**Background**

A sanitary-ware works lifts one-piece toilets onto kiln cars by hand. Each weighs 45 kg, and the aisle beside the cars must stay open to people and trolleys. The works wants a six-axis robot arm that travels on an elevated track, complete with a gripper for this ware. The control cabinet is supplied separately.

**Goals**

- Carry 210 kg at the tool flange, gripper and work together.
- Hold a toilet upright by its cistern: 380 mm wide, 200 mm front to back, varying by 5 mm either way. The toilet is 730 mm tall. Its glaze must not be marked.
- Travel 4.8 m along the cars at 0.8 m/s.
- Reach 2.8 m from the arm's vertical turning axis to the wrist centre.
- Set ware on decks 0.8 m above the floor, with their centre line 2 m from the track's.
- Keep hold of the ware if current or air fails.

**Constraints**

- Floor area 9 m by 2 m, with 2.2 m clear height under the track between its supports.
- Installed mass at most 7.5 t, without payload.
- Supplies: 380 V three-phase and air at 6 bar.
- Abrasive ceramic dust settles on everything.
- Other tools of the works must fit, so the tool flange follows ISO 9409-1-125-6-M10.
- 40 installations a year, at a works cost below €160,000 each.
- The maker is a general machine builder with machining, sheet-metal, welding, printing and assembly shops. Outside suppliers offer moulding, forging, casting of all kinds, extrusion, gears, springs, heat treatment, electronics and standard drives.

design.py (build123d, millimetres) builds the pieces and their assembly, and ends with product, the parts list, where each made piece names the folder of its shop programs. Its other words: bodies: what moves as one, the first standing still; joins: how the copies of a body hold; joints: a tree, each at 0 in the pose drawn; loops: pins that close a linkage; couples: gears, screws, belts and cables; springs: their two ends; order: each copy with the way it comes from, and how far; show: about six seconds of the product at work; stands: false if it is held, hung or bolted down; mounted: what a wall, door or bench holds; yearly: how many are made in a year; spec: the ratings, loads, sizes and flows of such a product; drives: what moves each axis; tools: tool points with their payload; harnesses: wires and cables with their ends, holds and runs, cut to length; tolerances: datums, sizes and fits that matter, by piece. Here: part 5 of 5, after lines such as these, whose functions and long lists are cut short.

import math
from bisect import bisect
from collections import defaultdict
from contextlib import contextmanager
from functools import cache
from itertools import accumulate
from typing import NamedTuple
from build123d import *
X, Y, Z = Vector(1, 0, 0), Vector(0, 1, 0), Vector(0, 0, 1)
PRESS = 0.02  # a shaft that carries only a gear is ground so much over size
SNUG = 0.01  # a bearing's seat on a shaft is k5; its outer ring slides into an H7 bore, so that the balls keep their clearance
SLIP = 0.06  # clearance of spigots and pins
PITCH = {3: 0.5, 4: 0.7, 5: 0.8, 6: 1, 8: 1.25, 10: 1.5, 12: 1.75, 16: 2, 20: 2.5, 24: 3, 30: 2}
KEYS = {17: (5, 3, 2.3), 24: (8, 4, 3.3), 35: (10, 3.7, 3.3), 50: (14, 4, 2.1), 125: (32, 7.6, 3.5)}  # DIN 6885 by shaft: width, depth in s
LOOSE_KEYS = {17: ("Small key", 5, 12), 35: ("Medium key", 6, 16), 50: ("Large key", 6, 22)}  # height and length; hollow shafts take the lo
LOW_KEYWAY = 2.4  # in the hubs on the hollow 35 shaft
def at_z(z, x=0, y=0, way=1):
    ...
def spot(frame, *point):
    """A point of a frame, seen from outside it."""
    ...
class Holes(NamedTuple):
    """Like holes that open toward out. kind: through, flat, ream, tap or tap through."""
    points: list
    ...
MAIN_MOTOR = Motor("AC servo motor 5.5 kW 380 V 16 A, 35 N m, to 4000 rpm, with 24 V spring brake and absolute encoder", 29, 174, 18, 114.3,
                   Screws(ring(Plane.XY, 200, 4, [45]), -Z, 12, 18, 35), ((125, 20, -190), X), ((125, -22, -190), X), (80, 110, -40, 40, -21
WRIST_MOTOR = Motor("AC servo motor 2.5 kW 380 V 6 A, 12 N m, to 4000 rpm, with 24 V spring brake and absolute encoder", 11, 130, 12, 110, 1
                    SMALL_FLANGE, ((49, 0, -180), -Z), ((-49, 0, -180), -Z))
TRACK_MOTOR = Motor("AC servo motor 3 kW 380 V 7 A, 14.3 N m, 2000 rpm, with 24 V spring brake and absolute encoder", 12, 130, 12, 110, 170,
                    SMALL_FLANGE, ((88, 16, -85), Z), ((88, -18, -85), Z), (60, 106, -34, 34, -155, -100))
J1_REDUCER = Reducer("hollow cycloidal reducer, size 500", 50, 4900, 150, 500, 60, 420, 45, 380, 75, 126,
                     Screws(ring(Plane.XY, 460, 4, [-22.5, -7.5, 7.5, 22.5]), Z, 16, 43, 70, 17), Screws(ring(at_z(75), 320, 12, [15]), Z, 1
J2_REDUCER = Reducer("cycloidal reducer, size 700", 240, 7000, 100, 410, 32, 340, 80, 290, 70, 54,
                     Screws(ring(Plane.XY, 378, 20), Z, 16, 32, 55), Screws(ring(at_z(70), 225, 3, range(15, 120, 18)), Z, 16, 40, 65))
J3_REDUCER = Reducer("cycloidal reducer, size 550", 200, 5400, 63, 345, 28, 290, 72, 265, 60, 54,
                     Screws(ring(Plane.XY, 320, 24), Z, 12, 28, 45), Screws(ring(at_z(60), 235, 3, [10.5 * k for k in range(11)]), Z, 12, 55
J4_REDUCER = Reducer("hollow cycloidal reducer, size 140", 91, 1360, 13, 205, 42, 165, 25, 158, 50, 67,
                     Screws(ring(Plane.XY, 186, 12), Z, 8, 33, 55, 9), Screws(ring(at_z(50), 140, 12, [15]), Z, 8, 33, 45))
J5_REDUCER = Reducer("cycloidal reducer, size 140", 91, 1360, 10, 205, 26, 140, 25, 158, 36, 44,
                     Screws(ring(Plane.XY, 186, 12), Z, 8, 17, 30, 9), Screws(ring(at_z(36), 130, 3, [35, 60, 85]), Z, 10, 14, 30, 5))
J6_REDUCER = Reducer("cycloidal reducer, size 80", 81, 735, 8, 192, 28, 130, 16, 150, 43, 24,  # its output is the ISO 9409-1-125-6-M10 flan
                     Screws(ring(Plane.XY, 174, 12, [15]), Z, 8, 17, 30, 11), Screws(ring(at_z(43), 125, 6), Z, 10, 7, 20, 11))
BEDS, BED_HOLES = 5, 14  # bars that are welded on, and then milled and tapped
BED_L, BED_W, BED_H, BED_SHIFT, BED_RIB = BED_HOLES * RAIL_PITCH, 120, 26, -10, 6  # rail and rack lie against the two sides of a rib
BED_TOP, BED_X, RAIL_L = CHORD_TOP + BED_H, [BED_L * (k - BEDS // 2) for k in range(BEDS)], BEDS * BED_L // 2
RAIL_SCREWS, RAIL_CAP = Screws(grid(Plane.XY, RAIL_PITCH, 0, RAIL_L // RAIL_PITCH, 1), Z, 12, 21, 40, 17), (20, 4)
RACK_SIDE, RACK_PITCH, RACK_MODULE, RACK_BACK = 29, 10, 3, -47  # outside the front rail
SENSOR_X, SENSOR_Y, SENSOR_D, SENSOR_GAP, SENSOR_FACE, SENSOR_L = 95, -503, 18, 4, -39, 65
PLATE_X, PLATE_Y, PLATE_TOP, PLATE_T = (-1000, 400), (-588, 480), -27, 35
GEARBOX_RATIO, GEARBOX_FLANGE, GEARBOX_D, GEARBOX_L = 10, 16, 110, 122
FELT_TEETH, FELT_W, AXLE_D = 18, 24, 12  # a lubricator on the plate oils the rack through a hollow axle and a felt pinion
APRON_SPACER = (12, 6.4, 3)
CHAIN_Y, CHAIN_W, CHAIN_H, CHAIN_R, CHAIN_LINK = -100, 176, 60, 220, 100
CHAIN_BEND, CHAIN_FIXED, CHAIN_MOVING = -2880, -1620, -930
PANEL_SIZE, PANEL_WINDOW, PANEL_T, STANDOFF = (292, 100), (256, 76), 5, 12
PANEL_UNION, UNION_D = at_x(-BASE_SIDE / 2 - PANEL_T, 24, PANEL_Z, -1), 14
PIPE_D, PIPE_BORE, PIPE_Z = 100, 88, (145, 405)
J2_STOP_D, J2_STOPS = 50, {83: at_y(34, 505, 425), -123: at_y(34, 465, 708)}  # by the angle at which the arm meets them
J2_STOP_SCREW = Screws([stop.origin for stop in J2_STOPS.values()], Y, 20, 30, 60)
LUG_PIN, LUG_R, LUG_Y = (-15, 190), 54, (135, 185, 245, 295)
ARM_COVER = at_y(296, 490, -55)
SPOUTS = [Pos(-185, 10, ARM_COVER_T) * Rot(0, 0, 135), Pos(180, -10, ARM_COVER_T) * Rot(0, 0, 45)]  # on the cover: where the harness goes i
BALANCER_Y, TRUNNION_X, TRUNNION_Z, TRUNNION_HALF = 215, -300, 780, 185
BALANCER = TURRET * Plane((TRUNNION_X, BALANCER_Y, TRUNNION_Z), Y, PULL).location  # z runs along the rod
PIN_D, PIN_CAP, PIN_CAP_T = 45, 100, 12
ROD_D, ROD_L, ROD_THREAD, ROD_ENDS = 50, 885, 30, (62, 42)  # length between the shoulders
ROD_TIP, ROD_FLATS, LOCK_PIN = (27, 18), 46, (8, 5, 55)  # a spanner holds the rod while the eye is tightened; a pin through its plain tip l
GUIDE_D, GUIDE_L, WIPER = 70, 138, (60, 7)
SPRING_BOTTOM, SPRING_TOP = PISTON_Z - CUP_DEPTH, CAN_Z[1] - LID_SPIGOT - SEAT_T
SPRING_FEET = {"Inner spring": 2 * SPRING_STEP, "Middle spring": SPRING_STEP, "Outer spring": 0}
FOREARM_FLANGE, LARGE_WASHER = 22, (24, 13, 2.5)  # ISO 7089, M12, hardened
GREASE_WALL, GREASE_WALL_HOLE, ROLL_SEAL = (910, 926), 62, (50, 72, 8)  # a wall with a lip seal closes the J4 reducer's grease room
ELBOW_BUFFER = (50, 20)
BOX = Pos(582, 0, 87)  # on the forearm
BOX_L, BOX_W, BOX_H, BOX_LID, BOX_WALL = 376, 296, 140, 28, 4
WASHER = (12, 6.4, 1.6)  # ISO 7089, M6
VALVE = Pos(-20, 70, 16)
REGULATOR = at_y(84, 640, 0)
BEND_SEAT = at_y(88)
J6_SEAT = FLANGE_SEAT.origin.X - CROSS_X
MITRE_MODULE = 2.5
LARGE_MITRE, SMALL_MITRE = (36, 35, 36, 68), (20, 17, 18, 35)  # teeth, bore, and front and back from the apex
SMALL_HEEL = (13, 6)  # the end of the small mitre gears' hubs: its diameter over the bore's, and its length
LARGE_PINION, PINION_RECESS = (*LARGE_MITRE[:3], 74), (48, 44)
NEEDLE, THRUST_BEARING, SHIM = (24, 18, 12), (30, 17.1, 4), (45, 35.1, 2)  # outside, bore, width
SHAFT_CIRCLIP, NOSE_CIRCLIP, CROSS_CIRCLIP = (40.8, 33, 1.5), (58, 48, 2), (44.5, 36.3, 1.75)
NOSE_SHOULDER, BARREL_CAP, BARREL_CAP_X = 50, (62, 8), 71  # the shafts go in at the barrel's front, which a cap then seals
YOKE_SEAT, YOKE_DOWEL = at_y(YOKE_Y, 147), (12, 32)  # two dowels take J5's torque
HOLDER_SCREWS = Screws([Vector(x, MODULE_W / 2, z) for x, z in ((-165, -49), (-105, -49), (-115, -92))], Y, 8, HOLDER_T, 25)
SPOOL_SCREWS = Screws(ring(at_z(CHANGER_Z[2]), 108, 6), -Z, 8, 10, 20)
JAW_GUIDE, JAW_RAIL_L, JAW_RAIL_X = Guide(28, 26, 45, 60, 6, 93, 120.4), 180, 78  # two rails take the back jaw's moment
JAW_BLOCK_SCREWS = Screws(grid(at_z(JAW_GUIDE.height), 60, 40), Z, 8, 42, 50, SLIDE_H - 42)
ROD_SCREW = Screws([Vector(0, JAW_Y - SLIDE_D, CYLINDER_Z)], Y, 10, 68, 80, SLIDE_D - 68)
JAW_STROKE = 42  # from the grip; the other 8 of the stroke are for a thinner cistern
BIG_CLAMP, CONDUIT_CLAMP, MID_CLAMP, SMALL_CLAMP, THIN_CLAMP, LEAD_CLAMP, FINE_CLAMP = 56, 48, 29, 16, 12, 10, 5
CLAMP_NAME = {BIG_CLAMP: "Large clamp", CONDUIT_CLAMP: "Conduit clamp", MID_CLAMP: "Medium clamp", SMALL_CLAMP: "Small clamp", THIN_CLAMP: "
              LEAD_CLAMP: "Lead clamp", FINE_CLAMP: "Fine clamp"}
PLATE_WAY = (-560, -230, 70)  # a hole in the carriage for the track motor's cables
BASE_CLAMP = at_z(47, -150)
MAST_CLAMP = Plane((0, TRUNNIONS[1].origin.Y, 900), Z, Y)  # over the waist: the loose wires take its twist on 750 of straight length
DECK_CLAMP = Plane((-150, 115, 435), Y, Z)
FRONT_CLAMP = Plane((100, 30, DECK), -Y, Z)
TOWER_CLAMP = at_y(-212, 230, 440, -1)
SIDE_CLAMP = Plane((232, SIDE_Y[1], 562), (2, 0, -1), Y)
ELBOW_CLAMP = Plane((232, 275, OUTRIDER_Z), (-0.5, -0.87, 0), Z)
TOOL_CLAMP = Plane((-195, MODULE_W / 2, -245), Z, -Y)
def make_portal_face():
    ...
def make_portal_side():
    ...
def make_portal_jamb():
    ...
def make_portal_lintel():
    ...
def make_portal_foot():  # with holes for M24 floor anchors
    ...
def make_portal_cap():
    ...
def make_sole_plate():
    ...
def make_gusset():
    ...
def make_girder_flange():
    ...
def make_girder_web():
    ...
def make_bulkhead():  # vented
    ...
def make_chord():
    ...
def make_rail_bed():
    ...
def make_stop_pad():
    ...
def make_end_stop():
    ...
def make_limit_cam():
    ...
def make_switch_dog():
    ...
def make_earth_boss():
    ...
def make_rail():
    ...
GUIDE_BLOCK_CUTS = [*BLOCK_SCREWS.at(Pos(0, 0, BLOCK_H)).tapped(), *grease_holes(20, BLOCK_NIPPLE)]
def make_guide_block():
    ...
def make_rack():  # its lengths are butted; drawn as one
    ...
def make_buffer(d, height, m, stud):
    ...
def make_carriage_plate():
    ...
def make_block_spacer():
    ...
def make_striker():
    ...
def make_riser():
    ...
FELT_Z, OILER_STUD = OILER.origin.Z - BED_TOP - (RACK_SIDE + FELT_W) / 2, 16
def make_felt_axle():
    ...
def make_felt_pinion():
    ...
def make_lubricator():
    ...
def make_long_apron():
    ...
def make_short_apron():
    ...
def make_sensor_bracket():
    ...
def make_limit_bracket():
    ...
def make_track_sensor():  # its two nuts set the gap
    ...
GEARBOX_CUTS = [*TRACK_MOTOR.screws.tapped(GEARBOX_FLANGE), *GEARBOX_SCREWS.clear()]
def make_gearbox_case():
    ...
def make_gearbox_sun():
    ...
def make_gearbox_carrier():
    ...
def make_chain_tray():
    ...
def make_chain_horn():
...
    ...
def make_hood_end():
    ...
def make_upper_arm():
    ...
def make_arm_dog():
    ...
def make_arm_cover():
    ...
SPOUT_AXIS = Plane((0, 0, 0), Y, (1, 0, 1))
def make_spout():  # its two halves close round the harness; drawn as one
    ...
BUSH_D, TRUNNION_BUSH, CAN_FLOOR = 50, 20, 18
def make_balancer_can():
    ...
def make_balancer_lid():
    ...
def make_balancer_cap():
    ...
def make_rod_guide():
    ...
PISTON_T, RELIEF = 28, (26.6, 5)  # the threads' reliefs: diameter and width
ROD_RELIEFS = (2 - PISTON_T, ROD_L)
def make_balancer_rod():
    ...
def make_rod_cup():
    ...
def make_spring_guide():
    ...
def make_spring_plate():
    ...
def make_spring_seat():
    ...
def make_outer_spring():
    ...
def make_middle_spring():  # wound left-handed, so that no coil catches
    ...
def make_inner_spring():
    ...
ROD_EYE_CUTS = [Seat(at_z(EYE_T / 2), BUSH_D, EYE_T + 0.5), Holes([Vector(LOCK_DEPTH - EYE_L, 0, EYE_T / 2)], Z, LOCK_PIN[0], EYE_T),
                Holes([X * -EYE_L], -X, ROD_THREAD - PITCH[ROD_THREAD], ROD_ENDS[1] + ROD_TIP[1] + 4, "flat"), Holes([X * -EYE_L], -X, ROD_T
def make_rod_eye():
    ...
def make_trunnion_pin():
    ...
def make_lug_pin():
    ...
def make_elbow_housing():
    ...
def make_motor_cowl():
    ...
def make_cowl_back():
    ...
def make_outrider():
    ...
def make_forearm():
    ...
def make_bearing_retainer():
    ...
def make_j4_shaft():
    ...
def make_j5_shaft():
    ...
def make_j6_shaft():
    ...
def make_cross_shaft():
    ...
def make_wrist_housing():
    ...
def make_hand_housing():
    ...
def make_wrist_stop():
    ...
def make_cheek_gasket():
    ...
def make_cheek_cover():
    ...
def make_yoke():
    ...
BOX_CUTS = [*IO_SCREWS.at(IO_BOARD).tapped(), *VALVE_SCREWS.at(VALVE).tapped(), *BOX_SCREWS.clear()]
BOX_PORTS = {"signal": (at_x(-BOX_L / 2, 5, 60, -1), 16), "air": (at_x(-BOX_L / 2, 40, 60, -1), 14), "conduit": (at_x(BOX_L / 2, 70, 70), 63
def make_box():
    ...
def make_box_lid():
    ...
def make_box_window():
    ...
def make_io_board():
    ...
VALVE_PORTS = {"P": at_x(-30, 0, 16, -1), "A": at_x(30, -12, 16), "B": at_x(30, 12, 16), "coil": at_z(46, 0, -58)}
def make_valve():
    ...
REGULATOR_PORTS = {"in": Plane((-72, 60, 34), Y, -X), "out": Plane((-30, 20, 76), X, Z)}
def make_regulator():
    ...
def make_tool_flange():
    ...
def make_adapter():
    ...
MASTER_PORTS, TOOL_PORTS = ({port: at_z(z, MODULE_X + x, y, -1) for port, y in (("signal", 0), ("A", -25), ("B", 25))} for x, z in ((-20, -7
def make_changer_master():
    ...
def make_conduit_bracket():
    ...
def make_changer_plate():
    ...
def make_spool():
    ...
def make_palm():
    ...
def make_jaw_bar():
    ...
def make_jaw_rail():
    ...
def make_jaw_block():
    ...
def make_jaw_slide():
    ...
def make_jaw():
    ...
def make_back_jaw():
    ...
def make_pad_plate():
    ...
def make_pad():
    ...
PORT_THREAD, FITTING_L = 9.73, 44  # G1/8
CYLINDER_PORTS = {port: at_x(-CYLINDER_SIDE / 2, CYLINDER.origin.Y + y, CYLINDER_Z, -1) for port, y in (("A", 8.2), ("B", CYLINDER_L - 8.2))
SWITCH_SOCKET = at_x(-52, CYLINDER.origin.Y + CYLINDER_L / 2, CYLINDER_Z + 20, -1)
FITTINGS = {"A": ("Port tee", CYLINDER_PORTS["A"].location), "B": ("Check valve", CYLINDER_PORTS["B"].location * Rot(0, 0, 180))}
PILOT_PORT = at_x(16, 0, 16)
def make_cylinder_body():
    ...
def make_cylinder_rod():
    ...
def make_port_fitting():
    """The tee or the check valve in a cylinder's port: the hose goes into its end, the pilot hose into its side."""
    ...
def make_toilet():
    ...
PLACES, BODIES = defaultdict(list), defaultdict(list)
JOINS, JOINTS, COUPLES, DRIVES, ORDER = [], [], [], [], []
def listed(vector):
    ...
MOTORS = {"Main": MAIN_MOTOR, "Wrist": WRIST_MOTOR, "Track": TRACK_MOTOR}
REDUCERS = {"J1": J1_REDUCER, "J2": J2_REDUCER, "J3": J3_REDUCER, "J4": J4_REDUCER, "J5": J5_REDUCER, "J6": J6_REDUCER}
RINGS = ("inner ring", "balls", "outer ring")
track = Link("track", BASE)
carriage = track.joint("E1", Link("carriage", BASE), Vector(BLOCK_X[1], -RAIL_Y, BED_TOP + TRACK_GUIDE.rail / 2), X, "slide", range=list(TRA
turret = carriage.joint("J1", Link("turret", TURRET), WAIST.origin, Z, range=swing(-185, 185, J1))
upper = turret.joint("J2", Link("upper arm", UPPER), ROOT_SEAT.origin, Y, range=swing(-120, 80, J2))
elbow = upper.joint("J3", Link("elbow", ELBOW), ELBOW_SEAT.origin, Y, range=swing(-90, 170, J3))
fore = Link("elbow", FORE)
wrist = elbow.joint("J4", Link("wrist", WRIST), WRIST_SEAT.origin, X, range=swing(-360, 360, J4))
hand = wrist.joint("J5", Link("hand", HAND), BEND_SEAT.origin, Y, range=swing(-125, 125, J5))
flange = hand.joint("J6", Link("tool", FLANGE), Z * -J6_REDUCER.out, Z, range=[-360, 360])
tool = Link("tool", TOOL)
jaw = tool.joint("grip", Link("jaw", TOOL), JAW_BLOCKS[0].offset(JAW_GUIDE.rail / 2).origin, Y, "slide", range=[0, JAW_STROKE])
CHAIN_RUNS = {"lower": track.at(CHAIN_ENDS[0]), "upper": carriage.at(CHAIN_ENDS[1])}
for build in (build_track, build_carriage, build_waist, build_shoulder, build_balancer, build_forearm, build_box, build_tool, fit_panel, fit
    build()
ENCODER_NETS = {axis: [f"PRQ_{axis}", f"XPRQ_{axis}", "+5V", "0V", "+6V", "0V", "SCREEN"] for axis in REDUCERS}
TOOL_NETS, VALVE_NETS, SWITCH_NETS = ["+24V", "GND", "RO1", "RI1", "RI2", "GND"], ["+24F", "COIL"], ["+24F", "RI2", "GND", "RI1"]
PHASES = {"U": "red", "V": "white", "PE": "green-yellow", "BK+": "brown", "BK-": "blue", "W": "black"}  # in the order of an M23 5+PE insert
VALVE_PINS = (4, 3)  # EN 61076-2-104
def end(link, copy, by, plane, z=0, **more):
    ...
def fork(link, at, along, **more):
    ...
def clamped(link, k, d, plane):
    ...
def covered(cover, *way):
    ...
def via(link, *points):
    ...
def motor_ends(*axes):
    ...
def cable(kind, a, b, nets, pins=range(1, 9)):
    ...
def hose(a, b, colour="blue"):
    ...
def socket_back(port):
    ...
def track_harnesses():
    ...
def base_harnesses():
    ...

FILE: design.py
def arm_harness():
    sockets = {"J1": 200, "J2": 185, "J3": 175, "J4": 200, "J5": 195, "J6": 175, "J7": 185}  # on the junction board, each with its cable's length from the clamp
    ends = {"power": socket_back("power"), "wrist": socket_back("wrist"), "air": end(carriage, "Panel air socket-1", "fitting", Plane(PANEL_UNION.origin, z_dir=X), PANEL_T + 10),
            **{f"board {ref}": {"board": "Junction board-1", "ref": ref, "keyed": "numbered sleeve"} for ref in sockets}, **motor_ends(*REDUCERS),
            "regulator": end(fore.at(REGULATOR), "Regulator-1", "fitting", REGULATOR_PORTS["in"]), "io": {"board": "IO board-1", "ref": "J1", "fitted_in_place": True}}
    holds = {"base": clamped(carriage, 3, MID_CLAMP, BASE_CLAMP) | {"after": "@connector panel"}, "mast": clamped(turret, 1, MID_CLAMP, MAST_CLAMP),
             "deck": clamped(turret, 2, MID_CLAMP, DECK_CLAMP), "front": clamped(turret, 1, SMALL_CLAMP, FRONT_CLAMP),
             "tower": clamped(turret, 1, THIN_CLAMP, TOWER_CLAMP), "side": clamped(turret, 1, BIG_CLAMP, SIDE_CLAMP), "elbow": clamped(elbow, 2, BIG_CLAMP, ELBOW_CLAMP),
             **{f"spout {k}": fork(upper.at(ARM_COVER).at(place).at(SPOUT_AXIS), Z * 45, Z, by=f"Spout-{k}") for k, place in enumerate(SPOUTS, 1)},
             "cowl": fork(elbow, (0, 112, 380), -X), "gland": fork(fore.at(BOX).at(BOX_PORTS["signal"][0]), Z * 4, Z, by="Box signal fitting-1")}

    def to_motor(hold, axis, power, encoder, *points):
        return [covered("sleeve", hold, power, *points, f"{axis} power"), [hold, encoder, *points, f"{axis} encoder"]]

    runs = [covered("ties", "power", 210, "base"), covered("ties", "wrist", 185, "base"), ["air", 170, "base"], *([f"board {ref}", length, "base"] for ref, length in sockets.items()),
            ["base", 965, *via(carriage, (-45, 0, 90), (0, 0, 180), (0, 0, 410), (0, 0, 700)), "mast"],
            covered("braid", "mast", 830, *via(turret, (-85, 0, 1010), (-170, 0, 900), (-160, 0, 580)), "deck"),
            covered("braid", "deck", 475, *via(turret, (-120, 200, 450), (0, 215, 420), (95, 130, 405)), "front"),
            *to_motor("front", "J1", 510, 535, *via(turret, (75, -110, 460), (100, -240, 490), (80, -310, 550))),
            covered("tape", "front", 455, *via(turret, (60, -100, 420), (40, -180, 435), (110, -235, 445)), "tower"), *to_motor("tower", "J2", 378, 378),
            covered("braid", "deck", 740, *via(turret, (-160, 260, 470), (-150, 400, 480), (-40, 436, 550), (110, 438, 595)), "side"),
            covered("conduit 42", "side", 960, *via(turret, (420, 460, 450), (640, 460, 350), (850, 420, 370)), "spout 1"),
            covered("braid", "spout 1", 560, *via(upper, (400, 235, -55), (560, 225, 20)), "spout 2"),
            covered("grey conduit 42", "spout 2", 1080, *via(upper, (760, 400, -170), (830, 390, -330), (1020, 360, -400)), "elbow"),
            covered("braid", "elbow", 315, *via(elbow, (140, 150, 372), (80, 118, 380)), "cowl"),
            *to_motor("cowl", "J3", 490, 450, *via(elbow, (-115, 20, 300), (-95, -105, 215))), *to_motor("cowl", "J4", 190, 200, elbow.point(-85, 110, 372)),
            *to_motor("cowl", "J5", 325, 275, elbow.point(-100, 20, 375)), *to_motor("cowl", "J6", 325, 395, elbow.point(-115, 90, 290)),
            ["elbow", 555, *via(elbow, (205, 205, 385), (280, 175, 380), (430, 140, 240)), "regulator"],
            ["elbow", 410, *via(elbow, (210, 190, 400), (260, 60, 420)), "gland"], ["gland", 195, "io"]]
    wires = [[f"{line}_{axis}", f"{port}.{6 * i + k}", f"{axis} power.{k}", f"{'0.5 mm2' if 'BK' in line else size} flex 600 V {colour}", 1 if "BK" in line else 0 if line == "PE" else amps]
             for port, axes, size, amps in (("power", ("J1", "J2", "J3"), "4 mm2 PTFE", 16), ("wrist", ("J4", "J5", "J6"), "1.5 mm2", 6))
             for i, axis in enumerate(axes) for k, (line, colour) in enumerate(PHASES.items(), 1)]
    cables = [*(cable("6x0.14 screened robot cable", f"board {axis}", f"{axis} encoder", nets) for axis, nets in ENCODER_NETS.items()),
              cable("6x0.25 robot cable", "board J7", "io", TOOL_NETS) | {"d": 5}, hose("air", "regulator", "black")]
    return {"name": "Arm", "after": "Regulator-1", "ends": ends, "holds": holds, "runs": runs, "wires": wires, "cables": cables}

def tool_harnesses():
    box, plugs = fore.at(BOX), {"signal": "M12 4", "A": "fitting", "B": "fitting"}
    valve = {port: end(box.at(VALVE), "Valve-1", "M8 4" if port == "coil" else "fitting", plane) for port, plane in VALVE_PORTS.items()}
    union = BOX_PORTS["air"][0]

    def lead(name, after, a, b, length, line, *points):
        return {"name": name, "after": after, "ends": {"a": a, "b": b}, "runs": [["a", length, *points, "b"]], "cables": [line]}

    gripper = {"signal": end(tool, "Cylinder body-1", "M12 4", SWITCH_SOCKET),
               **{port: end(tool.at(place), f"{name}-1", "fitting", at_z(FITTING_L)) for port, (name, place) in FITTINGS.items()}}
    pilots = [end(tool.at(place), f"{name}-1", "fitting", PILOT_PORT) for name, place in FITTINGS.values()]
    dress = {"name": "Dress pack", "after": "Conduit clamp-1",
             "ends": {"box signal": {"board": "IO board-1", "ref": "J3"}, "box A": valve["A"], "box B": valve["B"],
                      **{port: end(tool, "Changer master-1", plugs[port], plane) for port, plane in MASTER_PORTS.items()}},
             "holds": {"gland": fork(box.at(BOX_PORTS["conduit"][0]), Z * 4, Z, by="Box conduit fitting-1"), "mouth": clamped(tool, 1, CONDUIT_CLAMP, TOOL_CLAMP)},
             "runs": [*([f"box {port}", length, "gland"] for port, length in zip(plugs, (280, 195, 195))), *(["mouth", length, port] for port, length in zip(plugs, (135, 180, 180))),
                      covered("conduit 36", "gland", 2350, *via(tool, (-370, -330, 50), (-480, -550, -190), (-465, -560, -430), (-310, -280, -540)), "mouth")],
             "cables": [cable("4x0.25 robot cable", "box signal", "signal", SWITCH_NETS), hose("box A", "A"), hose("box B", "B")]}
    return [lead("Air to box", "Regulator-1", end(fore.at(REGULATOR), "Regulator-1", "fitting", REGULATOR_PORTS["out"]), end(box, "Box air fitting-1", "fitting", union, 18), 480,
                 hose("a", "b", "black"), *via(fore, (520, 215, 30), (350, 120, 150))),
            lead("Air to valve", "Box air fitting-1", end(box, "Box air fitting-1", "fitting", Plane(union.origin, z_dir=X), BOX_WALL + 10), valve["P"], 140, hose("a", "b")),
            lead("Valve lead", "Valve-1", {"board": "IO board-1", "ref": "J2"}, valve["coil"], 150, cable("2x0.25 cable", "a", "b", VALVE_NETS, VALVE_PINS)), dress,
            lead("Pilot hose", "Check valve-1", *pilots, 53, {"kind": "blue PU hose 4x2.5", "d": 4, "from": "a", "to": "b"}),
            *(lead(f"Gripper {port}", "Check valve-1", end(tool, "Changer plate-1", plug, TOOL_PORTS[port]), gripper[port], length,
                   cable("4x0.25 robot cable", "a", "b", SWITCH_NETS) if port == "signal" else hose("a", "b")) for (port, plug), length in zip(plugs.items(), (140, 210, 200)))]


CHAIN_LENGTH = round(CHAIN_FIXED + CHAIN_MOVING - 2 * CHAIN_BEND + math.pi * CHAIN_R)
HARNESSES = [*track_harnesses(), *base_harnesses(), arm_harness(), *tool_harnesses()]


# ---------------------------------------------------------------- List of pieces

YELLOW, PALE, GREY, DARK = "#e3b91e paint", "#c9cbcb paint", "#77797b paint", "#333538 paint"
S235, DUCTILE, ALLOY, ALUMINIUM = "mild steel S235", "ductile iron", "alloy steel 42CrMo4", "aluminium 6061-T6"
MADE = [
    (S235, GREY, ["Portal foot", "Portal face", "Portal side", "Portal jamb", "Portal lintel", "Portal cap"]),
    (S235, PALE, ["Girder flange", "Girder web", "Bulkhead", "Chord", "Rail bed", "Sole plate", "Gusset", "Stop pad", "End stop", "Switch dog", "Chain tray", "Earth boss",
                  "Carriage plate", "Block spacer", "Striker", "Chain horn"]),
    (S235, DARK, ["Riser", "Connector panel", "Panel tongue", "Sensor bracket", "Limit bracket", "Cable mast", "Conduit bracket"]),
    (S235, YELLOW, ["Side cover", "Shoulder hood", "Hood end", "Arm cover", "Balancer cap", "Motor cowl", "Cowl back", "Outrider", "Cheek cover", "Arm dog"]),
    (S235, "steel", ["Bearing retainer"]),
    ("stainless steel 304", "stainless steel", ["Long apron", "Short apron"]),
    ("cast iron", DARK, ["Base"]),
    (DUCTILE, YELLOW, ["Turret", "Upper arm", "Elbow housing", "Wrist housing", "Hand housing", "Yoke"]),
    ("aluminium A356", YELLOW, ["Balancer can", "Balancer lid", "Forearm"]),
    ("case-hardening steel 16MnCr5", "steel", ["Track pinion", "J1 gear", "J1 pinion", "J4 gear", "J4 pinion", "J5 gear", "J5 pinion", "J6 gear", "J6 pinion", "Cheek gear"]),
    (ALLOY, "steel", ["J4 shaft", "J5 shaft", "Cross shaft", "Balancer rod"]),
    ("hardened shaft steel", "steel", ["J6 shaft"]),
    (ALLOY, "blackened steel", ["Trunnion pin", "Lug pin"]),
    ("steel C45", "blackened steel", ["Cable pipe", "Rod cup", "Spring plate", "Spring seat"]),
    ("steel C45", "zinc steel", ["Tool flange"]),
    (S235, "zinc steel", ["Pad plate", "Palm", "Limit cam"]),
    ("steel C45", YELLOW, ["Rod eye"]),
    ("phosphor bronze", "bronze", ["Rod guide"]),
    ("spring steel", "blackened steel", ["Outer spring", "Middle spring", "Inner spring"]),  # coiled hot, peened, their ends ground
    ("aluminium A356", "#e6e4de paint", ["Adapter"]),
    (ALUMINIUM, "aluminium", ["Spool", "Jaw bar", "Jaw slide", "Jaw", "Back jaw"]),
    ("rubber NBR", "#d9d4c5 rubber", ["Pad"]),
    ("rubber NBR", "black rubber", ["Wrist stop", "Cheek gasket"]),
    ("FR4", "green plastic", ["Junction board", "IO board"]),
    ("PA6", "#e6e4de plastic", ["Spring guide"]),
]
PIECES = {name: {"folder": name.lower().replace(" ", "_"), "material": material, "finish": finish} for material, finish, names in MADE for name in names}


def thread(d, start, end, male=False, pitch=None):
    return {"male": male, "d": d, "pitch": pitch or PITCH[d], "from": listed(start), "to": listed(end)}


def tapped(cuts):
    return [thread(c.d, p, p - c.out * c.depth) for c in cuts if isinstance(c, Holes) and "tap" in c.kind for p in c.points]


def buy(name, what, finish, material, kg, threads=(), **more):
    PIECES[name] = {"bought": what, "finish": finish, "material": material, "grams": round(1000 * kg), **({"threads": threads} if threads else {}), **more}


def steel_kg(d, bore, length):
    return 7.85e-6 * math.pi / 4 * (d * d - bore * bore) * length


PIECES["Balancer rod"]["threads"] = [thread(ROD_THREAD, Z * a, Z * b, True) for a, b in ((-ROD_ENDS[0], ROD_RELIEFS[0]), (ROD_L + ROD_ENDS[1], ROD_L + RELIEF[1]))]
PIECES["Rod eye"]["threads"] = tapped(ROD_EYE_CUTS)
PIECES |= {name: {"bought": name.replace("Screw", "ISO4017" if "M24" in name else "ISO4762")} for name in PLACES if name.startswith("Screw")}
PIECES |= {name: {"bought": f"ORING {name.split()[1]}x{CORD}"} for name in PLACES if name.startswith("O-ring")}
PIECES |= {"Base dowel": {"bought": "ISO2338 20x80"}, "Flange dowel": {"bought": "ISO2338 10x20"}, "Standoff": {"bought": f"STANDOFF M3x{STANDOFF}"},
           "Grease plug": {"bought": "ISO4026 M6x6"}, "Washer": {"bought": "ISO7089 M6"}, "Large washer": {"bought": "ISO7089 M12"}}
for kind, m in MOTORS.items():
    for part, finish, material, share in (("case", "#1c1c1e paint", "aluminium", 0.19), ("stator", "copper", "steel", 0.39), ("rotor", "steel", "steel", 0.22),
                                          ("brake", "steel", "steel", 0.15), ("encoder", "#b3231c plastic", "plastic", 0.02), ("bearing", "steel", "steel", 0.008)):
        buy(f"{kind} motor {part}", m.name, finish, material, share * m.kg)
for axis, r in REDUCERS.items():
    what = f"{r.name}, ratio {r.ratio}, {r.rated} N m"
    buy(f"{axis} reducer case", what, "blackened steel", "steel", 0.33 * r.kg)
    buy(f"{axis} reducer carrier", what, "blackened steel", "steel", 0.64 * r.kg, tapped(r.output.tapped()))
    buy(f"{axis} reducer input", what, "steel", "steel", {"J1": 2.5, "J6": 0.2}.get(axis, 0.9))
for number, (bore, d, width) in BEARINGS.items():
    seals = "" if number == "6907" else "-2RS"
    for part in RINGS:
        buy(f"Bearing {number} {part}", f"deep groove ball bearing {number}{seals} C3, {bore} x {d} x {width}", "steel", "steel", steel_kg(d, bore, width) / 4)
GEARBOX = f"planetary gearbox 115, ratio {GEARBOX_RATIO}, 400 N m"
CHANGER = "manual tool changer with cam lock, 300 kg, with air and signal module"
AIR_CYLINDER = "compact air cylinder 63 x 50, inside thread M10, with two reed switches on an M12 socket"
ENCLOSURE = "polycarbonate enclosure 380 x 300 x 170, IP66, with latched window lid"
buy("Gearbox case", GEARBOX, "aluminium", "steel", 4.5, tapped(GEARBOX_CUTS))
buy("Gearbox sun", GEARBOX, "steel", "steel", 0.4)
buy("Gearbox carrier", GEARBOX, "steel", "steel", 2.3)
buy("Rail", f"profile rail 45 x {RAIL_L}, ISO 12090", "steel", "steel", 0.0104 * RAIL_L)
buy("Rail cap", "press-in cap for the screw holes of profile rail 45", "#2f3033 plastic", "PP", 0.001)
buy("Guide block", "ball runner block for profile rail 45, high, ISO 12090, with two oil reservoirs and scrapers", "steel", "steel", 3.8, tapped(GUIDE_BLOCK_CUTS))
buy("Rack", f"ground helical rack, module {RACK_MODULE}, 29 x 29, {BEDS} lengths of {BED_L}, drilled to order", "blackened steel", "steel", 0.0058 * BEDS * BED_L)
FELT_SET = f"felt lubricating pinion, module {RACK_MODULE}, {FELT_TEETH} helical teeth, on its hollow axle"
buy("Felt axle", FELT_SET, "zinc steel", "steel", 0.37, [thread(10, Z * 0, Z * -OILER_STUD, True)])
buy("Felt pinion", FELT_SET, "#d9d4c5 plastic", "felt", 0.03)
buy("Lubricator", "single-point lubricator, 250 cm3, with its own drive and cells, M10 outlet", "black plastic", "plastic", 0.45, [thread(10, Z * 0, Z * -OILER_STUD, True)])
buy("Apron spacer", "spacer ring {} x {} x {}".format(*APRON_SPACER), "stainless steel", "stainless steel", 0.002)
buy("Track buffer", "cellular polyurethane buffer 100 x 100, M12, 700 J", "#6b2a28 rubber", "rubber", 0.6, [thread(12, Z * 0, Z * -35, True)])
buy("Shoulder stop", f"steel stop sleeve {J2_STOP_D} x 20.5 x {J2_STOP_SCREW.grip} with a polyurethane tyre", "black plastic", "steel", 0.25)
buy("Elbow buffer", "solid polyurethane buffer {} x {}, 95 Shore A, M10".format(*ELBOW_BUFFER), YELLOW, "rubber", 0.09, [thread(10, Z * 0, Z * -28, True)])
for run, kg in zip(CHAIN_RUNS, (4.2, 6)):
    buy(f"Energy chain {run} run", f"energy chain {CHAIN_W} x {CHAIN_H}, R{CHAIN_R}, with end brackets", "black plastic", "PA6", kg)
buy("Inlet box", "junction box with heavy-duty 10B, M23, M12 and air couplings, and an earth bar", DARK, "aluminium", 3.5)
buy("Track sensor", "inductive sensor M18x1 x 65, 8 mm range, 24 V PNP, normally closed, M12 socket", "nickel", "brass", 0.06,
    [thread(SENSOR_D, Z * (SENSOR_FACE + SENSOR_L - 13), Z * SENSOR_FACE, True, 1)])
buy("Sensor nut", "thin sensor nut M18x1, hexagon 24, 4 thick, brass", "nickel", "brass", 0.008, [thread(SENSOR_D, Z * 0, Z * 4, pitch=1)])
for name, hole in (("Plate grommet", PLATE_WAY[2]), ("Pipe grommet", PIPE_BORE)):
    buy(name, f"flanged rubber cable grommet for a {hole} mm hole", "black rubber", "rubber NBR", 0.035)
for (d, name), kg in zip(CLAMP_NAME.items(), (0.09, 0.08, 0.055, 0.035, 0.025, 0.025, 0.02)):
    buy(name, f"split block cable clamp, {d} mm", "black plastic", "PP", kg)
buy("Spout", f"split flanged 45 degree cable gland, {BIG_CLAMP} mm", "#55585c plastic", "PA6", 0.14)
for port, inserts in (("power", "three modules of 3 x 40 A and 4 x 10 A, 830 V"), ("wrist", "18 x 16 A, 500 V"), ("signal", "24 x 10 A, 250 V")):
    buy(f"Panel {port} socket", f"heavy-duty bulkhead socket 10B with coding pins, {inserts}", "#8b8e90 paint", "aluminium", 0.22)
buy("Panel air socket", "push-in bulkhead union 8 mm", "nickel", "brass", 0.035)
buy("Box signal fitting", "cable gland M16", "black plastic", "PA6", 0.008)
buy("Box air fitting", "push-in bulkhead union 8 mm", "nickel", "brass", 0.035)
buy("Box conduit fitting", "conduit gland M63", "black plastic", "PA6", 0.05)
for name, d, wall in (("Panel air socket", UNION_D, PANEL_T), *((f"Box {port} fitting", d, BOX_WALL) for port, (_, d) in BOX_PORTS.items())):
    PIECES[name]["threads"] = [thread(d, Z * 0, Z * (-wall - 10), True, 1.5)]
    buy(f"Lock nut M{d}", f"thin panel nut M{d}x1.5, hexagon {d + 6}, 4 thick, brass", "nickel", "brass", steel_kg(d + 7, d, 4), [thread(d, Z * 0, Z * 4, pitch=1.5)])
buy("Battery case", "battery case with four D cells, 6 V, with lid and leads", "black plastic", "plastic", 0.7)
buy("Pipe seal", f"radial shaft seal DIN 3760 {PIPE_D} x {PIPE_D + 20} x 12", "black rubber", "rubber NBR", 0.06)
buy("Grease nipple", "grease nipple DIN 71412 A M6", "zinc steel", "steel", 0.004, [thread(6, Z * 0, Z * -5.5, True)])
buy("Trunnion bush", f"wrapped composite bush {PIN_D} x {BUSH_D} x {TRUNNION_BUSH}", "bronze", "steel", steel_kg(BUSH_D, PIN_D, TRUNNION_BUSH))
buy("Eye bush", f"wrapped composite bush {PIN_D} x {BUSH_D} x 50", "bronze", "steel", steel_kg(BUSH_D, PIN_D, 50))
buy("Rod nut", "all-metal lock nut ISO 10513 M30x2", "zinc steel", "steel", 0.26, [thread(ROD_THREAD, Z * 0, Z * 30)])
buy("Lock pin", f"slotted spring pin ISO 8752 {LOCK_PIN[0]} x {LOCK_PIN[2]}", "blackened steel", "spring steel", steel_kg(*LOCK_PIN))
buy("Rod wiper", "metal-cased rod wiper {} x {} x {}, nbr".format(ROD_D, *WIPER), "black rubber", "rubber NBR", 0.012)
buy("Needle bearing", "drawn cup needle bearing HK1812, 18 x 24 x 12", "steel", "steel", 0.013)
buy("Thrust bearing", "needle thrust bearing AXK1730 between two AS1730 washers, 17 x 30 x 4", "steel", "steel", 0.012)
buy("Shim pack", "shim rings DIN 988 35 x 45, chosen to 2 +-0.3 in all", "steel", "steel", steel_kg(*SHIM))
for name, what, size in (("Circlip", "bore circlip DIN 472 42 x 1.75, groove 44.5 x 1.85", CROSS_CIRCLIP), ("Nose circlip", "bore circlip DIN 472 55 x 2, groove 58 x 2.15", NOSE_CIRCLIP),
                         ("Shaft circlip", "shaft circlip DIN 471 35 x 1.5, groove 33 x 1.6", SHAFT_CIRCLIP)):
    buy(name, what, "blackened steel", "spring steel", steel_kg(*size), flexible=True)
for d, (name, height, length) in LOOSE_KEYS.items():
    buy(name, f"parallel key DIN6885{'-3' * (d > 17)} A {KEYS[d][0]} x {height} x {length}, steel C45", "steel", "steel", 7e-6 * KEYS[d][0] * height * length)
for name, size in (("Roll seal", ROLL_SEAL), ("Cheek seal", BEARINGS["6812"])):
    buy(name, "radial shaft seal DIN 3760 {} x {} x {}".format(*size), "black rubber", "rubber NBR", 0.03)
buy("Barrel cap", "rubber-coated sealing cap {} x {}, nbr".format(*BARREL_CAP), "black rubber", "rubber NBR", 0.035)
buy("Yoke dowel", "hardened dowel pin {} m6 x {}, steel, ISO 8734".format(*YOKE_DOWEL), "steel", "steel", steel_kg(YOKE_DOWEL[0], 0, YOKE_DOWEL[1]))
for size, mitre, kg in (("Large", LARGE_MITRE, 0.65), ("Small", SMALL_MITRE, 0.12)):
    for part in ("pinion", "wheel"):
        buy(f"{size} mitre {part}", f"hardened mitre gear ({part}), module {MITRE_MODULE}, {mitre[0]} teeth, bore {mitre[1]}", "steel", "steel", kg)
buy("Box", ENCLOSURE, "#b9b7b0 plastic", "PC", 1.4, tapped(BOX_CUTS))
buy("Box lid", ENCLOSURE, "#b9b7b0 plastic", "PC", 0.4)
buy("Box window", ENCLOSURE, "#8d8a84 plastic", "PC", 0.44)
buy("Valve", "5/2 solenoid valve 24 V 2 W, spring return, with push-in fittings and exhaust throttles", "aluminium", "aluminium", 0.25)
buy("Regulator", "filter regulator G1/4, 10 bar, with gauge and bracket", YELLOW, "aluminium", 1.2)
buy("Changer master", CHANGER, "#1c1c1e paint", "aluminium", 6.5, tapped(HOLDER_SCREWS.tapped()))
buy("Changer plate", CHANGER, "aluminium", "aluminium", 1.4, tapped(SPOOL_SCREWS.tapped()))
buy("Cylinder body", AIR_CYLINDER, "aluminium", "aluminium", 0.93, [thread(PORT_THREAD, p.origin, p.offset(-7.5).origin, pitch=0.907) for p in CYLINDER_PORTS.values()])
buy("Cylinder rod", AIR_CYLINDER, "stainless steel", "stainless steel", 0.2, tapped(ROD_SCREW.tapped()))
for name, what in (("Port tee", "push-in tee"), ("Check valve", "pilot-operated check valve")):
    buy(name, f"{what} G1/8, 8 mm hose, 4 mm pilot hose, 10 bar", "nickel", "brass", 0.04, [thread(PORT_THREAD, Z * 0, Z * -6, True, 0.907)])
buy("Jaw rail", f"profile rail 30 x {JAW_RAIL_L}, ISO 12090", "steel", "steel", 0.8)
buy("Jaw block", "ball runner block for profile rail 30, long, ISO 12090", "steel", "steel", 1.16, tapped(JAW_BLOCK_SCREWS.tapped()))
buy("Toilet", "one-piece toilet, the work", "#efede8 paint", "ceramic", 45, prop=True)


def copies(name, piece):
    return [place * piece for place in PLACES[name]]


if __name__ == "__main__":
    assembly = Compound(children=[
        *copies("Portal foot", make_portal_foot()),  # Portal foot
        *copies("Portal face", make_portal_face()),  # Portal face
        *copies("Portal side", make_portal_side()),  # Portal side
        *copies("Portal jamb", make_portal_jamb()),  # Portal jamb
        *copies("Portal lintel", make_portal_lintel()),  # Portal lintel
        *copies("Portal cap", make_portal_cap()),  # Portal cap
        *copies("Girder flange", make_girder_flange()),  # Girder flange
        *copies("Girder web", make_girder_web()),  # Girder web
        *copies("Bulkhead", make_bulkhead()),  # Bulkhead
        *copies("Chord", make_chord()),  # Chord
        *copies("Rail bed", make_rail_bed()),  # Rail bed
        *copies("Sole plate", make_sole_plate()),  # Sole plate
        *copies("End stop", make_end_stop()),  # End stop
        *copies("Stop pad", make_stop_pad()),  # Stop pad
        *copies("Limit cam", make_limit_cam()),  # Limit cam
        *copies("Gusset", make_gusset()),  # Gusset
        *copies("Switch dog", make_switch_dog()),  # Switch dog
        *copies("Chain tray", make_chain_tray()),  # Chain tray
        *copies("Earth boss", make_earth_boss()),  # Earth boss
        *copies("Rail", make_rail()),  # Rail
        *copies("Rail cap", make_cap(*RAIL_CAP)),  # Rail cap
        *copies("Guide block", make_guide_block()),  # Guide block
        *copies("Rack", make_rack()),  # Rack
        *copies("Track buffer", make_buffer(100, 100, 12, 35)),  # Track buffer
        *copies("Inlet box", make_inlet_box()),  # Inlet box
        *copies("Block spacer", make_block_spacer()),  # Block spacer
        *copies("Carriage plate", make_carriage_plate()),  # Carriage plate
        *copies("Striker", make_striker()),  # Striker
        *copies("Felt axle", make_felt_axle()),  # Felt axle
        *copies("Felt pinion", make_felt_pinion()),  # Felt pinion
        *copies("Lubricator", make_lubricator()),  # Lubricator
        *copies("Gearbox case", make_gearbox_case()),  # Gearbox case
        *copies("Gearbox sun", make_gearbox_sun()),  # Gearbox sun
        *copies("Gearbox carrier", make_gearbox_carrier()),  # Gearbox carrier
        *copies("Track pinion", make_track_pinion()),  # Track pinion
        *copies("Track motor case", make_motor_case(TRACK_MOTOR)),  # Track motor case
        *copies("Track motor stator", make_motor_stator(TRACK_MOTOR)),  # Track motor stator
        *copies("Track motor brake", make_motor_brake(TRACK_MOTOR)),  # Track motor brake
        *copies("Track motor encoder", make_motor_encoder(TRACK_MOTOR)),  # Track motor encoder
        *copies("Track motor bearing", make_motor_bearing(TRACK_MOTOR)),  # Track motor bearing
        *copies("Track motor rotor", make_motor_rotor(TRACK_MOTOR)),  # Track motor rotor
        *copies("Lead clamp", make_clamp(LEAD_CLAMP)),  # Lead clamp
        *copies("Fine clamp", make_clamp(FINE_CLAMP)),  # Fine clamp
        *copies("Plate grommet", make_cable_bush(PLATE_WAY[2], PLATE_T + 2)),  # Plate grommet
        *copies("Chain horn", make_chain_horn()),  # Chain horn
        *copies("Energy chain lower run", make_energy_chain_lower_run()),  # Energy chain lower run
        *copies("Energy chain upper run", make_energy_chain_upper_run()),  # Energy chain upper run
        *copies("Base dowel", make_dowel(20, 80)),  # Base dowel
        *copies("Riser", make_riser()),  # Riser
        *copies("Medium clamp", make_clamp(MID_CLAMP)),  # Medium clamp
        *copies("Turret", make_turret()),  # Turret
        *copies("Cable mast", make_cable_mast()),  # Cable mast
        *copies("J1 reducer case", make_reducer_case(J1_REDUCER)),  # J1 reducer case
        *copies("J1 reducer carrier", make_reducer_carrier(J1_REDUCER)),  # J1 reducer carrier
        *copies("J1 reducer input", make_waist_input()),  # J1 reducer input
        *copies("J1 gear", make_j1_gear()),  # J1 gear
        *copies("Base", make_base()),  # Base
        *copies("Cable pipe", make_cable_pipe()),  # Cable pipe
        *copies("Battery case", make_battery_case()),  # Battery case
        *copies("Pipe seal", make_ring(PIPE_D + 20 + 4 * PRESS, PIPE_D - SLIP, 12)),  # Pipe seal
        *copies("Pipe grommet", make_cable_bush(PIPE_BORE, 25)),  # Pipe grommet
        *copies("Main motor case", make_motor_case(MAIN_MOTOR)),  # Main motor case
        *copies("Main motor stator", make_motor_stator(MAIN_MOTOR)),  # Main motor stator
        *copies("Main motor brake", make_motor_brake(MAIN_MOTOR)),  # Main motor brake
        *copies("Main motor encoder", make_motor_encoder(MAIN_MOTOR)),  # Main motor encoder
        *copies("Main motor bearing", make_motor_bearing(MAIN_MOTOR)),  # Main motor bearing
        *copies("Main motor rotor", make_motor_rotor(MAIN_MOTOR)),  # Main motor rotor
        *copies("J1 pinion", make_j1_pinion()),  # J1 pinion
        *copies("Grease nipple", make_grease_nipple()),  # Grease nipple
        *copies("Grease plug", make_grease_plug()),  # Grease plug
        *copies("Large clamp", make_clamp(BIG_CLAMP)),  # Large clamp
        *copies("Small clamp", make_clamp(SMALL_CLAMP)),  # Small clamp
        *copies("Thin clamp", make_clamp(THIN_CLAMP)),  # Thin clamp
        *copies("J2 reducer case", make_reducer_case(J2_REDUCER)),  # J2 reducer case
        *copies("J2 reducer carrier", make_reducer_carrier(J2_REDUCER)),  # J2 reducer carrier
        *copies("J2 reducer input", make_main_input()),  # J2 reducer input
        *copies("Shoulder stop", make_ring(J2_STOP_D, 20.5, J2_STOP_SCREW.grip)),  # Shoulder stop
        *copies("Upper arm", make_upper_arm()),  # Upper arm
        *copies("Arm dog", make_arm_dog()),  # Arm dog
        *copies("Arm cover", make_arm_cover()),  # Arm cover
        *copies("Spout", make_spout()),  # Spout
        *copies("Balancer can", make_balancer_can()),  # Balancer can
        *copies("Trunnion bush", make_ring(BUSH_D + 3 * PRESS, PIN_D, TRUNNION_BUSH)),  # Trunnion bush
        *copies("Balancer rod", make_balancer_rod()),  # Balancer rod
        *copies("Spring plate", make_spring_plate()),  # Spring plate
        *copies("Rod cup", make_rod_cup()),  # Rod cup
        *copies("Spring guide", make_spring_guide()),  # Spring guide
        *copies("Rod nut", make_nut(ROD_THREAD, 46, 30)),  # Rod nut
        *copies("Inner spring", make_inner_spring()),  # Inner spring
        *copies("Middle spring", make_middle_spring()),  # Middle spring
        *copies("Spring seat", make_spring_seat()),  # Spring seat
        *copies("Outer spring", make_outer_spring()),  # Outer spring
        *copies("Balancer lid", make_balancer_lid()),  # Balancer lid
        *copies("Rod guide", make_rod_guide()),  # Rod guide
        *copies("Rod eye", make_rod_eye()),  # Rod eye
        *copies("Rod wiper", make_lip_seal(ROD_D, *WIPER)),  # Rod wiper
        *copies("Lock pin", make_ring(LOCK_PIN[0] + 3 * PRESS, *LOCK_PIN[1:])),  # Lock pin
        *copies("Eye bush", make_ring(BUSH_D + 3 * PRESS, PIN_D, 50)),  # Eye bush
        *copies("Balancer cap", make_balancer_cap()),  # Balancer cap
        *copies("Trunnion pin", make_trunnion_pin()),  # Trunnion pin
        *copies("Lug pin", make_lug_pin()),  # Lug pin
        *copies("Elbow housing", make_elbow_housing()),  # Elbow housing
        *copies("J3 reducer case", make_reducer_case(J3_REDUCER)),  # J3 reducer case
        *copies("J3 reducer carrier", make_reducer_carrier(J3_REDUCER)),  # J3 reducer carrier
        *copies("J3 reducer input", make_main_input()),  # J3 reducer input
        *copies("Elbow buffer", make_buffer(*ELBOW_BUFFER, 10, 28)),  # Elbow buffer
        *copies("Forearm", make_forearm()),  # Forearm
        *copies("Bearing 6010 inner ring", make_bearing_ring("6010", 0)),  # Bearing 6010 inner ring
        *copies("Bearing 6010 balls", make_bearing_ring("6010", 1)),  # Bearing 6010 balls
        *copies("Bearing 6010 outer ring", make_bearing_ring("6010", 2)),  # Bearing 6010 outer ring
        *copies("Bearing retainer", make_bearing_retainer()),  # Bearing retainer
        *copies("J4 shaft", make_j4_shaft()),  # J4 shaft
        *copies("Roll seal", make_lip_seal(*ROLL_SEAL)),  # Roll seal
        *copies("Large key", make_key(50)),  # Large key
        *copies("J4 gear", make_j4_gear()),  # J4 gear
        *copies("J4 reducer case", make_reducer_case(J4_REDUCER)),  # J4 reducer case
        *copies("J4 reducer carrier", make_reducer_carrier(J4_REDUCER)),  # J4 reducer carrier
        *copies("J4 reducer input", make_roll_input()),  # J4 reducer input
        *copies("Wrist housing", make_wrist_housing()),  # Wrist housing
        *copies("J5 shaft", make_j5_shaft()),  # J5 shaft
        *copies("Bearing 6907 inner ring", make_bearing_ring("6907", 0)),  # Bearing 6907 inner ring
        *copies("Bearing 6907 balls", make_bearing_ring("6907", 1)),  # Bearing 6907 balls
        *copies("Bearing 6907 outer ring", make_bearing_ring("6907", 2)),  # Bearing 6907 outer ring
        *copies("Needle bearing", make_ring(NEEDLE[0] + PRESS, NEEDLE[1] + SLIP, NEEDLE[2])),  # Needle bearing
        *copies("Shim pack", make_ring(*SHIM)),  # Shim pack
        *copies("Medium key", make_key(35)),  # Medium key
        *copies("Nose circlip", make_circlip(*NOSE_CIRCLIP)),  # Nose circlip
        *copies("Large mitre pinion", make_mitre_gear(*LARGE_PINION, hub=19, heel=(10, 14), recess=PINION_RECESS, low=LOW_KEYWAY)),  # Large mitre pinion
        *copies("Shaft circlip", make_circlip(*SHAFT_CIRCLIP)),  # Shaft circlip
        *copies("Thrust bearing", make_ring(*THRUST_BEARING)),  # Thrust bearing
        *copies("Cross shaft", make_cross_shaft()),  # Cross shaft
        *copies("Bearing 6004 inner ring", make_bearing_ring("6004", 0)),  # Bearing 6004 inner ring
        *copies("Bearing 6004 balls", make_bearing_ring("6004", 1)),  # Bearing 6004 balls
        *copies("Bearing 6004 outer ring", make_bearing_ring("6004", 2)),  # Bearing 6004 outer ring
        *copies("Small key", make_key(17)),  # Small key
        *copies("Circlip", make_circlip(*CROSS_CIRCLIP)),  # Circlip
        *copies("Small mitre wheel", make_mitre_gear(*SMALL_MITRE, heel=SMALL_HEEL)),  # Small mitre wheel
        *copies("Small mitre pinion", make_mitre_gear(*SMALL_MITRE, heel=SMALL_HEEL)),  # Small mitre pinion
        *copies("J6 shaft", make_j6_shaft()),  # J6 shaft
        *copies("Barrel cap", make_cap(*BARREL_CAP)),  # Barrel cap
        *copies("J5 reducer case", make_reducer_case(J5_REDUCER)),  # J5 reducer case
        *copies("J5 reducer carrier", make_reducer_carrier(J5_REDUCER)),  # J5 reducer carrier
        *copies("J5 reducer input", make_stub_input(J5_REDUCER, LARGE_MITRE, BEND_SEAT.origin.Y)),  # J5 reducer input
        *copies("Large mitre wheel", make_mitre_gear(*LARGE_MITRE)),  # Large mitre wheel
        *copies("Hand housing", make_hand_housing()),  # Hand housing
        *copies("J6 reducer case", make_reducer_case(J6_REDUCER)),  # J6 reducer case
        *copies("J6 reducer carrier", make_reducer_carrier(J6_REDUCER)),  # J6 reducer carrier
        *copies("J6 reducer input", make_stub_input(J6_REDUCER, SMALL_MITRE, J6_SEAT)),  # J6 reducer input
        *copies("Bearing 6812 inner ring", make_bearing_ring("6812", 0)),  # Bearing 6812 inner ring
        *copies("Bearing 6812 balls", make_bearing_ring("6812", 1)),  # Bearing 6812 balls
        *copies("Bearing 6812 outer ring", make_bearing_ring("6812", 2)),  # Bearing 6812 outer ring
        *copies("Yoke", make_yoke()),  # Yoke
        *copies("Yoke dowel", make_dowel(YOKE_DOWEL[0] + SNUG, YOKE_DOWEL[1])),  # Yoke dowel
        *copies("Cheek seal", make_lip_seal(*BEARINGS["6812"])),  # Cheek seal
        *copies("Cheek gear", make_cheek_gear()),  # Cheek gear
        *copies("Cheek gasket", make_cheek_gasket()),  # Cheek gasket
        *copies("Cheek cover", make_cheek_cover()),  # Cheek cover
        *copies("Wrist stop", make_wrist_stop()),  # Wrist stop
        *copies("Bearing 6007 inner ring", make_bearing_ring("6007", 0)),  # Bearing 6007 inner ring
        *copies("Bearing 6007 balls", make_bearing_ring("6007", 1)),  # Bearing 6007 balls
        *copies("Bearing 6007 outer ring", make_bearing_ring("6007", 2)),  # Bearing 6007 outer ring
        *copies("J5 gear", make_j5_gear()),  # J5 gear
        *copies("Bearing 6203 inner ring", make_bearing_ring("6203", 0)),  # Bearing 6203 inner ring
        *copies("Bearing 6203 balls", make_bearing_ring("6203", 1)),  # Bearing 6203 balls
        *copies("Bearing 6203 outer ring", make_bearing_ring("6203", 2)),  # Bearing 6203 outer ring
        *copies("J6 gear", make_j6_gear()),  # J6 gear
        *copies("Large washer", make_ring(*LARGE_WASHER)),  # Large washer
        *copies("Wrist motor case", make_motor_case(WRIST_MOTOR)),  # Wrist motor case
        *copies("Wrist motor stator", make_motor_stator(WRIST_MOTOR)),  # Wrist motor stator
        *copies("Wrist motor brake", make_motor_brake(WRIST_MOTOR)),  # Wrist motor brake
        *copies("Wrist motor encoder", make_motor_encoder(WRIST_MOTOR)),  # Wrist motor encoder
        *copies("Wrist motor bearing", make_motor_bearing(WRIST_MOTOR)),  # Wrist motor bearing
        *copies("Wrist motor rotor", make_motor_rotor(WRIST_MOTOR)),  # Wrist motor rotor
        *copies("J6 pinion", make_j6_pinion()),  # J6 pinion
        *copies("J5 pinion", make_j5_pinion()),  # J5 pinion
        *copies("J4 pinion", make_j4_pinion()),  # J4 pinion
        *copies("Outrider", make_outrider()),  # Outrider
        *copies("Box", make_box()),  # Box
        *copies("Washer", make_ring(*WASHER)),  # Washer
        *copies("Box signal fitting", make_feedthrough(BOX_PORTS["signal"][1], BOX_WALL, 5.2)),  # Box signal fitting
        *copies("Lock nut M16", make_nut(16, 22, 4)),  # Lock nut M16
        *copies("Box air fitting", make_feedthrough(BOX_PORTS["air"][1], BOX_WALL)),  # Box air fitting
        *copies("Lock nut M14", make_nut(14, 20, 4)),  # Lock nut M14
        *copies("Box conduit fitting", make_feedthrough(BOX_PORTS["conduit"][1], BOX_WALL, 48)),  # Box conduit fitting
        *copies("Lock nut M63", make_nut(63, 69, 4)),  # Lock nut M63
        *copies("Valve", make_valve()),  # Valve
        *copies("IO board", make_io_board()),  # IO board

        *copies("Regulator", make_regulator()),  # Regulator
        *copies("Flange dowel", make_dowel(10, 20)),  # Flange dowel
        *copies("Tool flange", make_tool_flange()),  # Tool flange
        *copies("Adapter", make_adapter()),  # Adapter
        *copies("Changer master", make_changer_master()),  # Changer master
        *copies("Changer plate", make_changer_plate()),  # Changer plate
        *copies("Spool", make_spool()),  # Spool
        *copies("Palm", make_palm()),  # Palm
        *copies("Jaw rail", make_jaw_rail()),  # Jaw rail
        *copies("Jaw block", make_jaw_block()),  # Jaw block
        *copies("Jaw bar", make_jaw_bar()),  # Jaw bar
        *copies("Cylinder body", make_cylinder_body()),  # Cylinder body
        *copies("Cylinder rod", make_cylinder_rod()),  # Cylinder rod
        *copies("Port tee", make_port_fitting()),  # Port tee
        *copies("Check valve", make_port_fitting()),  # Check valve
        *copies("Jaw slide", make_jaw_slide()),  # Jaw slide
        *copies("Jaw", make_jaw()),  # Jaw
        *copies("Pad plate", make_pad_plate()),  # Pad plate
        *copies("Pad", make_pad()),  # Pad
        *copies("Back jaw", make_back_jaw()),  # Back jaw
        *copies("Conduit bracket", make_conduit_bracket()),  # Conduit bracket
        *copies("Conduit clamp", make_clamp(CONDUIT_CLAMP)),  # Conduit clamp
        *copies("Connector panel", make_connector_panel()),  # Connector panel
        *copies("Panel tongue", make_panel_tongue()),  # Panel tongue
        *copies("Panel power socket", make_panel_socket()),  # Panel power socket
        *copies("Panel wrist socket", make_panel_socket()),  # Panel wrist socket
        *copies("Panel signal socket", make_panel_socket()),  # Panel signal socket
        *copies("Panel air socket", make_feedthrough(UNION_D, PANEL_T)),  # Panel air socket
        *copies("Standoff", make_standoff()),  # Standoff
        *copies("Junction board", make_junction_board()),  # Junction board
        *copies("Long apron", make_long_apron()),  # Long apron
        *copies("Short apron", make_short_apron()),  # Short apron
        *copies("Sensor bracket", make_sensor_bracket()),  # Sensor bracket
        *copies("Limit bracket", make_limit_bracket()),  # Limit bracket
        *copies("Apron spacer", make_ring(*APRON_SPACER)),  # Apron spacer
        *copies("Track sensor", make_track_sensor()),  # Track sensor
        *copies("Sensor nut", make_nut(SENSOR_D, 24, 4)),  # Sensor nut
        *copies("Side cover", make_side_cover()),  # Side cover
        *copies("Shoulder hood", make_shoulder_hood()),  # Shoulder hood
        *copies("Hood end", make_hood_end()),  # Hood end
        *copies("Motor cowl", make_motor_cowl()),  # Motor cowl
        *copies("Cowl back", make_cowl_back()),  # Cowl back
        *copies("Box lid", make_box_lid()),  # Box lid
        *copies("Box window", make_box_window()),  # Box window
        *copies("Toilet", make_toilet()),  # Toilet
        *copies("O-ring 113", make_o_ring(113)),  # O-ring 113
        *copies("O-ring 117", make_o_ring(117)),  # O-ring 117
        *copies("O-ring 133", make_o_ring(133)),  # O-ring 133
        *copies("O-ring 140", make_o_ring(140)),  # O-ring 140
        *copies("O-ring 143", make_o_ring(143)),  # O-ring 143
        *copies("O-ring 168", make_o_ring(168)),  # O-ring 168
        *copies("O-ring 293", make_o_ring(293)),  # O-ring 293
        *copies("O-ring 343", make_o_ring(343)),  # O-ring 343
        *copies("O-ring 423", make_o_ring(423)),  # O-ring 423
        *copies("Screw M3x6", make_screw(3, 6)),  # Screw M3x6
        *copies("Screw M4x8", make_screw(4, 8)),  # Screw M4x8
        *copies("Screw M4x40", make_screw(4, 40)),  # Screw M4x40
        *copies("Screw M5x10", make_screw(5, 10)),  # Screw M5x10
        *copies("Screw M5x12", make_screw(5, 12)),  # Screw M5x12
        *copies("Screw M5x16", make_screw(5, 16)),  # Screw M5x16
        *copies("Screw M5x60", make_screw(5, 60)),  # Screw M5x60
        *copies("Screw M6x8", make_screw(6, 8)),  # Screw M6x8
        *copies("Screw M6x12", make_screw(6, 12)),  # Screw M6x12
        *copies("Screw M6x16", make_screw(6, 16)),  # Screw M6x16
        *copies("Screw M6x30", make_screw(6, 30)),  # Screw M6x30
        *copies("Screw M6x110", make_screw(6, 110)),  # Screw M6x110
        *copies("Screw M8x12", make_screw(8, 12)),  # Screw M8x12
        *copies("Screw M8x20", make_screw(8, 20)),  # Screw M8x20
        *copies("Screw M8x25", make_screw(8, 25)),  # Screw M8x25
        *copies("Screw M8x30", make_screw(8, 30)),  # Screw M8x30
        *copies("Screw M8x35", make_screw(8, 35)),  # Screw M8x35
        *copies("Screw M8x40", make_screw(8, 40)),  # Screw M8x40
        *copies("Screw M8x45", make_screw(8, 45)),  # Screw M8x45
        *copies("Screw M8x50", make_screw(8, 50)),  # Screw M8x50
        *copies("Screw M8x55", make_screw(8, 55)),  # Screw M8x55
        *copies("Screw M10x20", make_screw(10, 20)),  # Screw M10x20
        *copies("Screw M10x25", make_screw(10, 25)),  # Screw M10x25
        *copies("Screw M10x30", make_screw(10, 30)),  # Screw M10x30
        *copies("Screw M10x35", make_screw(10, 35)),  # Screw M10x35
        *copies("Screw M10x80", make_screw(10, 80)),  # Screw M10x80
        *copies("Screw M10x90", make_screw(10, 90)),  # Screw M10x90
        *copies("Screw M12x30", make_screw(12, 30)),  # Screw M12x30
        *copies("Screw M12x35", make_screw(12, 35)),  # Screw M12x35
        *copies("Screw M12x40", make_screw(12, 40)),  # Screw M12x40
        *copies("Screw M12x45", make_screw(12, 45)),  # Screw M12x45
        *copies("Screw M12x75", make_screw(12, 75)),  # Screw M12x75
        *copies("Screw M16x40", make_screw(16, 40)),  # Screw M16x40
        *copies("Screw M16x55", make_screw(16, 55)),  # Screw M16x55
        *copies("Screw M16x60", make_screw(16, 60)),  # Screw M16x60
        *copies("Screw M16x65", make_screw(16, 65)),  # Screw M16x65
        *copies("Screw M16x70", make_screw(16, 70)),  # Screw M16x70
        *copies("Screw M20x40", make_screw(20, 40)),  # Screw M20x40
        *copies("Screw M20x60", make_screw(20, 60)),  # Screw M20x60
        *copies("Screw M24x100", make_screw(24, 100)),  # Screw M24x100
    ])

product = {
    "name": "Shelf-mount six-axis arm on an elevated track",
    "yearly": 40,
    "pieces": PIECES,
    "bodies": dict(BODIES),
    "joins": JOINS,
    "joints": JOINTS,
    "couples": COUPLES,
    "loops": [{"between": ["balancer rod", "upper arm"], "at": upper.point(LUG_PIN[0], BALANCER_Y, LUG_PIN[1]), "axis": upper.way(Y)}],
    "springs": [{"copy": f"{name}-1", "from": ["balancer rod", listed(spot(BALANCER, Z * (SPRING_BOTTOM + foot)))], "to": ["balancer", listed(spot(BALANCER, Z * (SPRING_TOP - foot)))]}
                for name, foot in SPRING_FEET.items()],
    "drives": [*DRIVES, {"joint": "grip", "by": ["Cylinder body-1", "Cylinder rod-1"], "rated": 1600, "peak": 1750, "speed": 200}],
    "tools": [{"on": "J6 reducer carrier-1", "at": flange.point(0, 0, 0), "payload_kg": 210}],  # gripper and work together
    "harnesses": HARNESSES,
    "order": ORDER,
    "tolerances": {"together": [["Hand housing", "Yoke"]]},
    "show": [
        {"move": {"J2": -25, "J3": -15, "J5": 35}, "seconds": 1.2},
        {"move": {"E1": 1800, "J1": -30, "J4": 20, "J6": 40}, "seconds": 3},
        {"move": {"J2": 0, "J3": 0, "J4": 0, "J5": 0, "J6": 0}, "seconds": 1.2},
        {"move": {"grip": JAW_STROKE}, "seconds": 0.4},
        {"move": {"grip": 0}, "seconds": 0.4},
        {"move": {"E1": 0, "J1": 0}, "seconds": 3},
    ],
    "stands": False,
    "mounted": [f"Portal foot-{k}" for k in range(1, 5)],
    "spec": {"grams": 6400000,
             "volts": 380, "loads": [{"on": "J6 reducer carrier-1", "newtons": 2060}]},
}
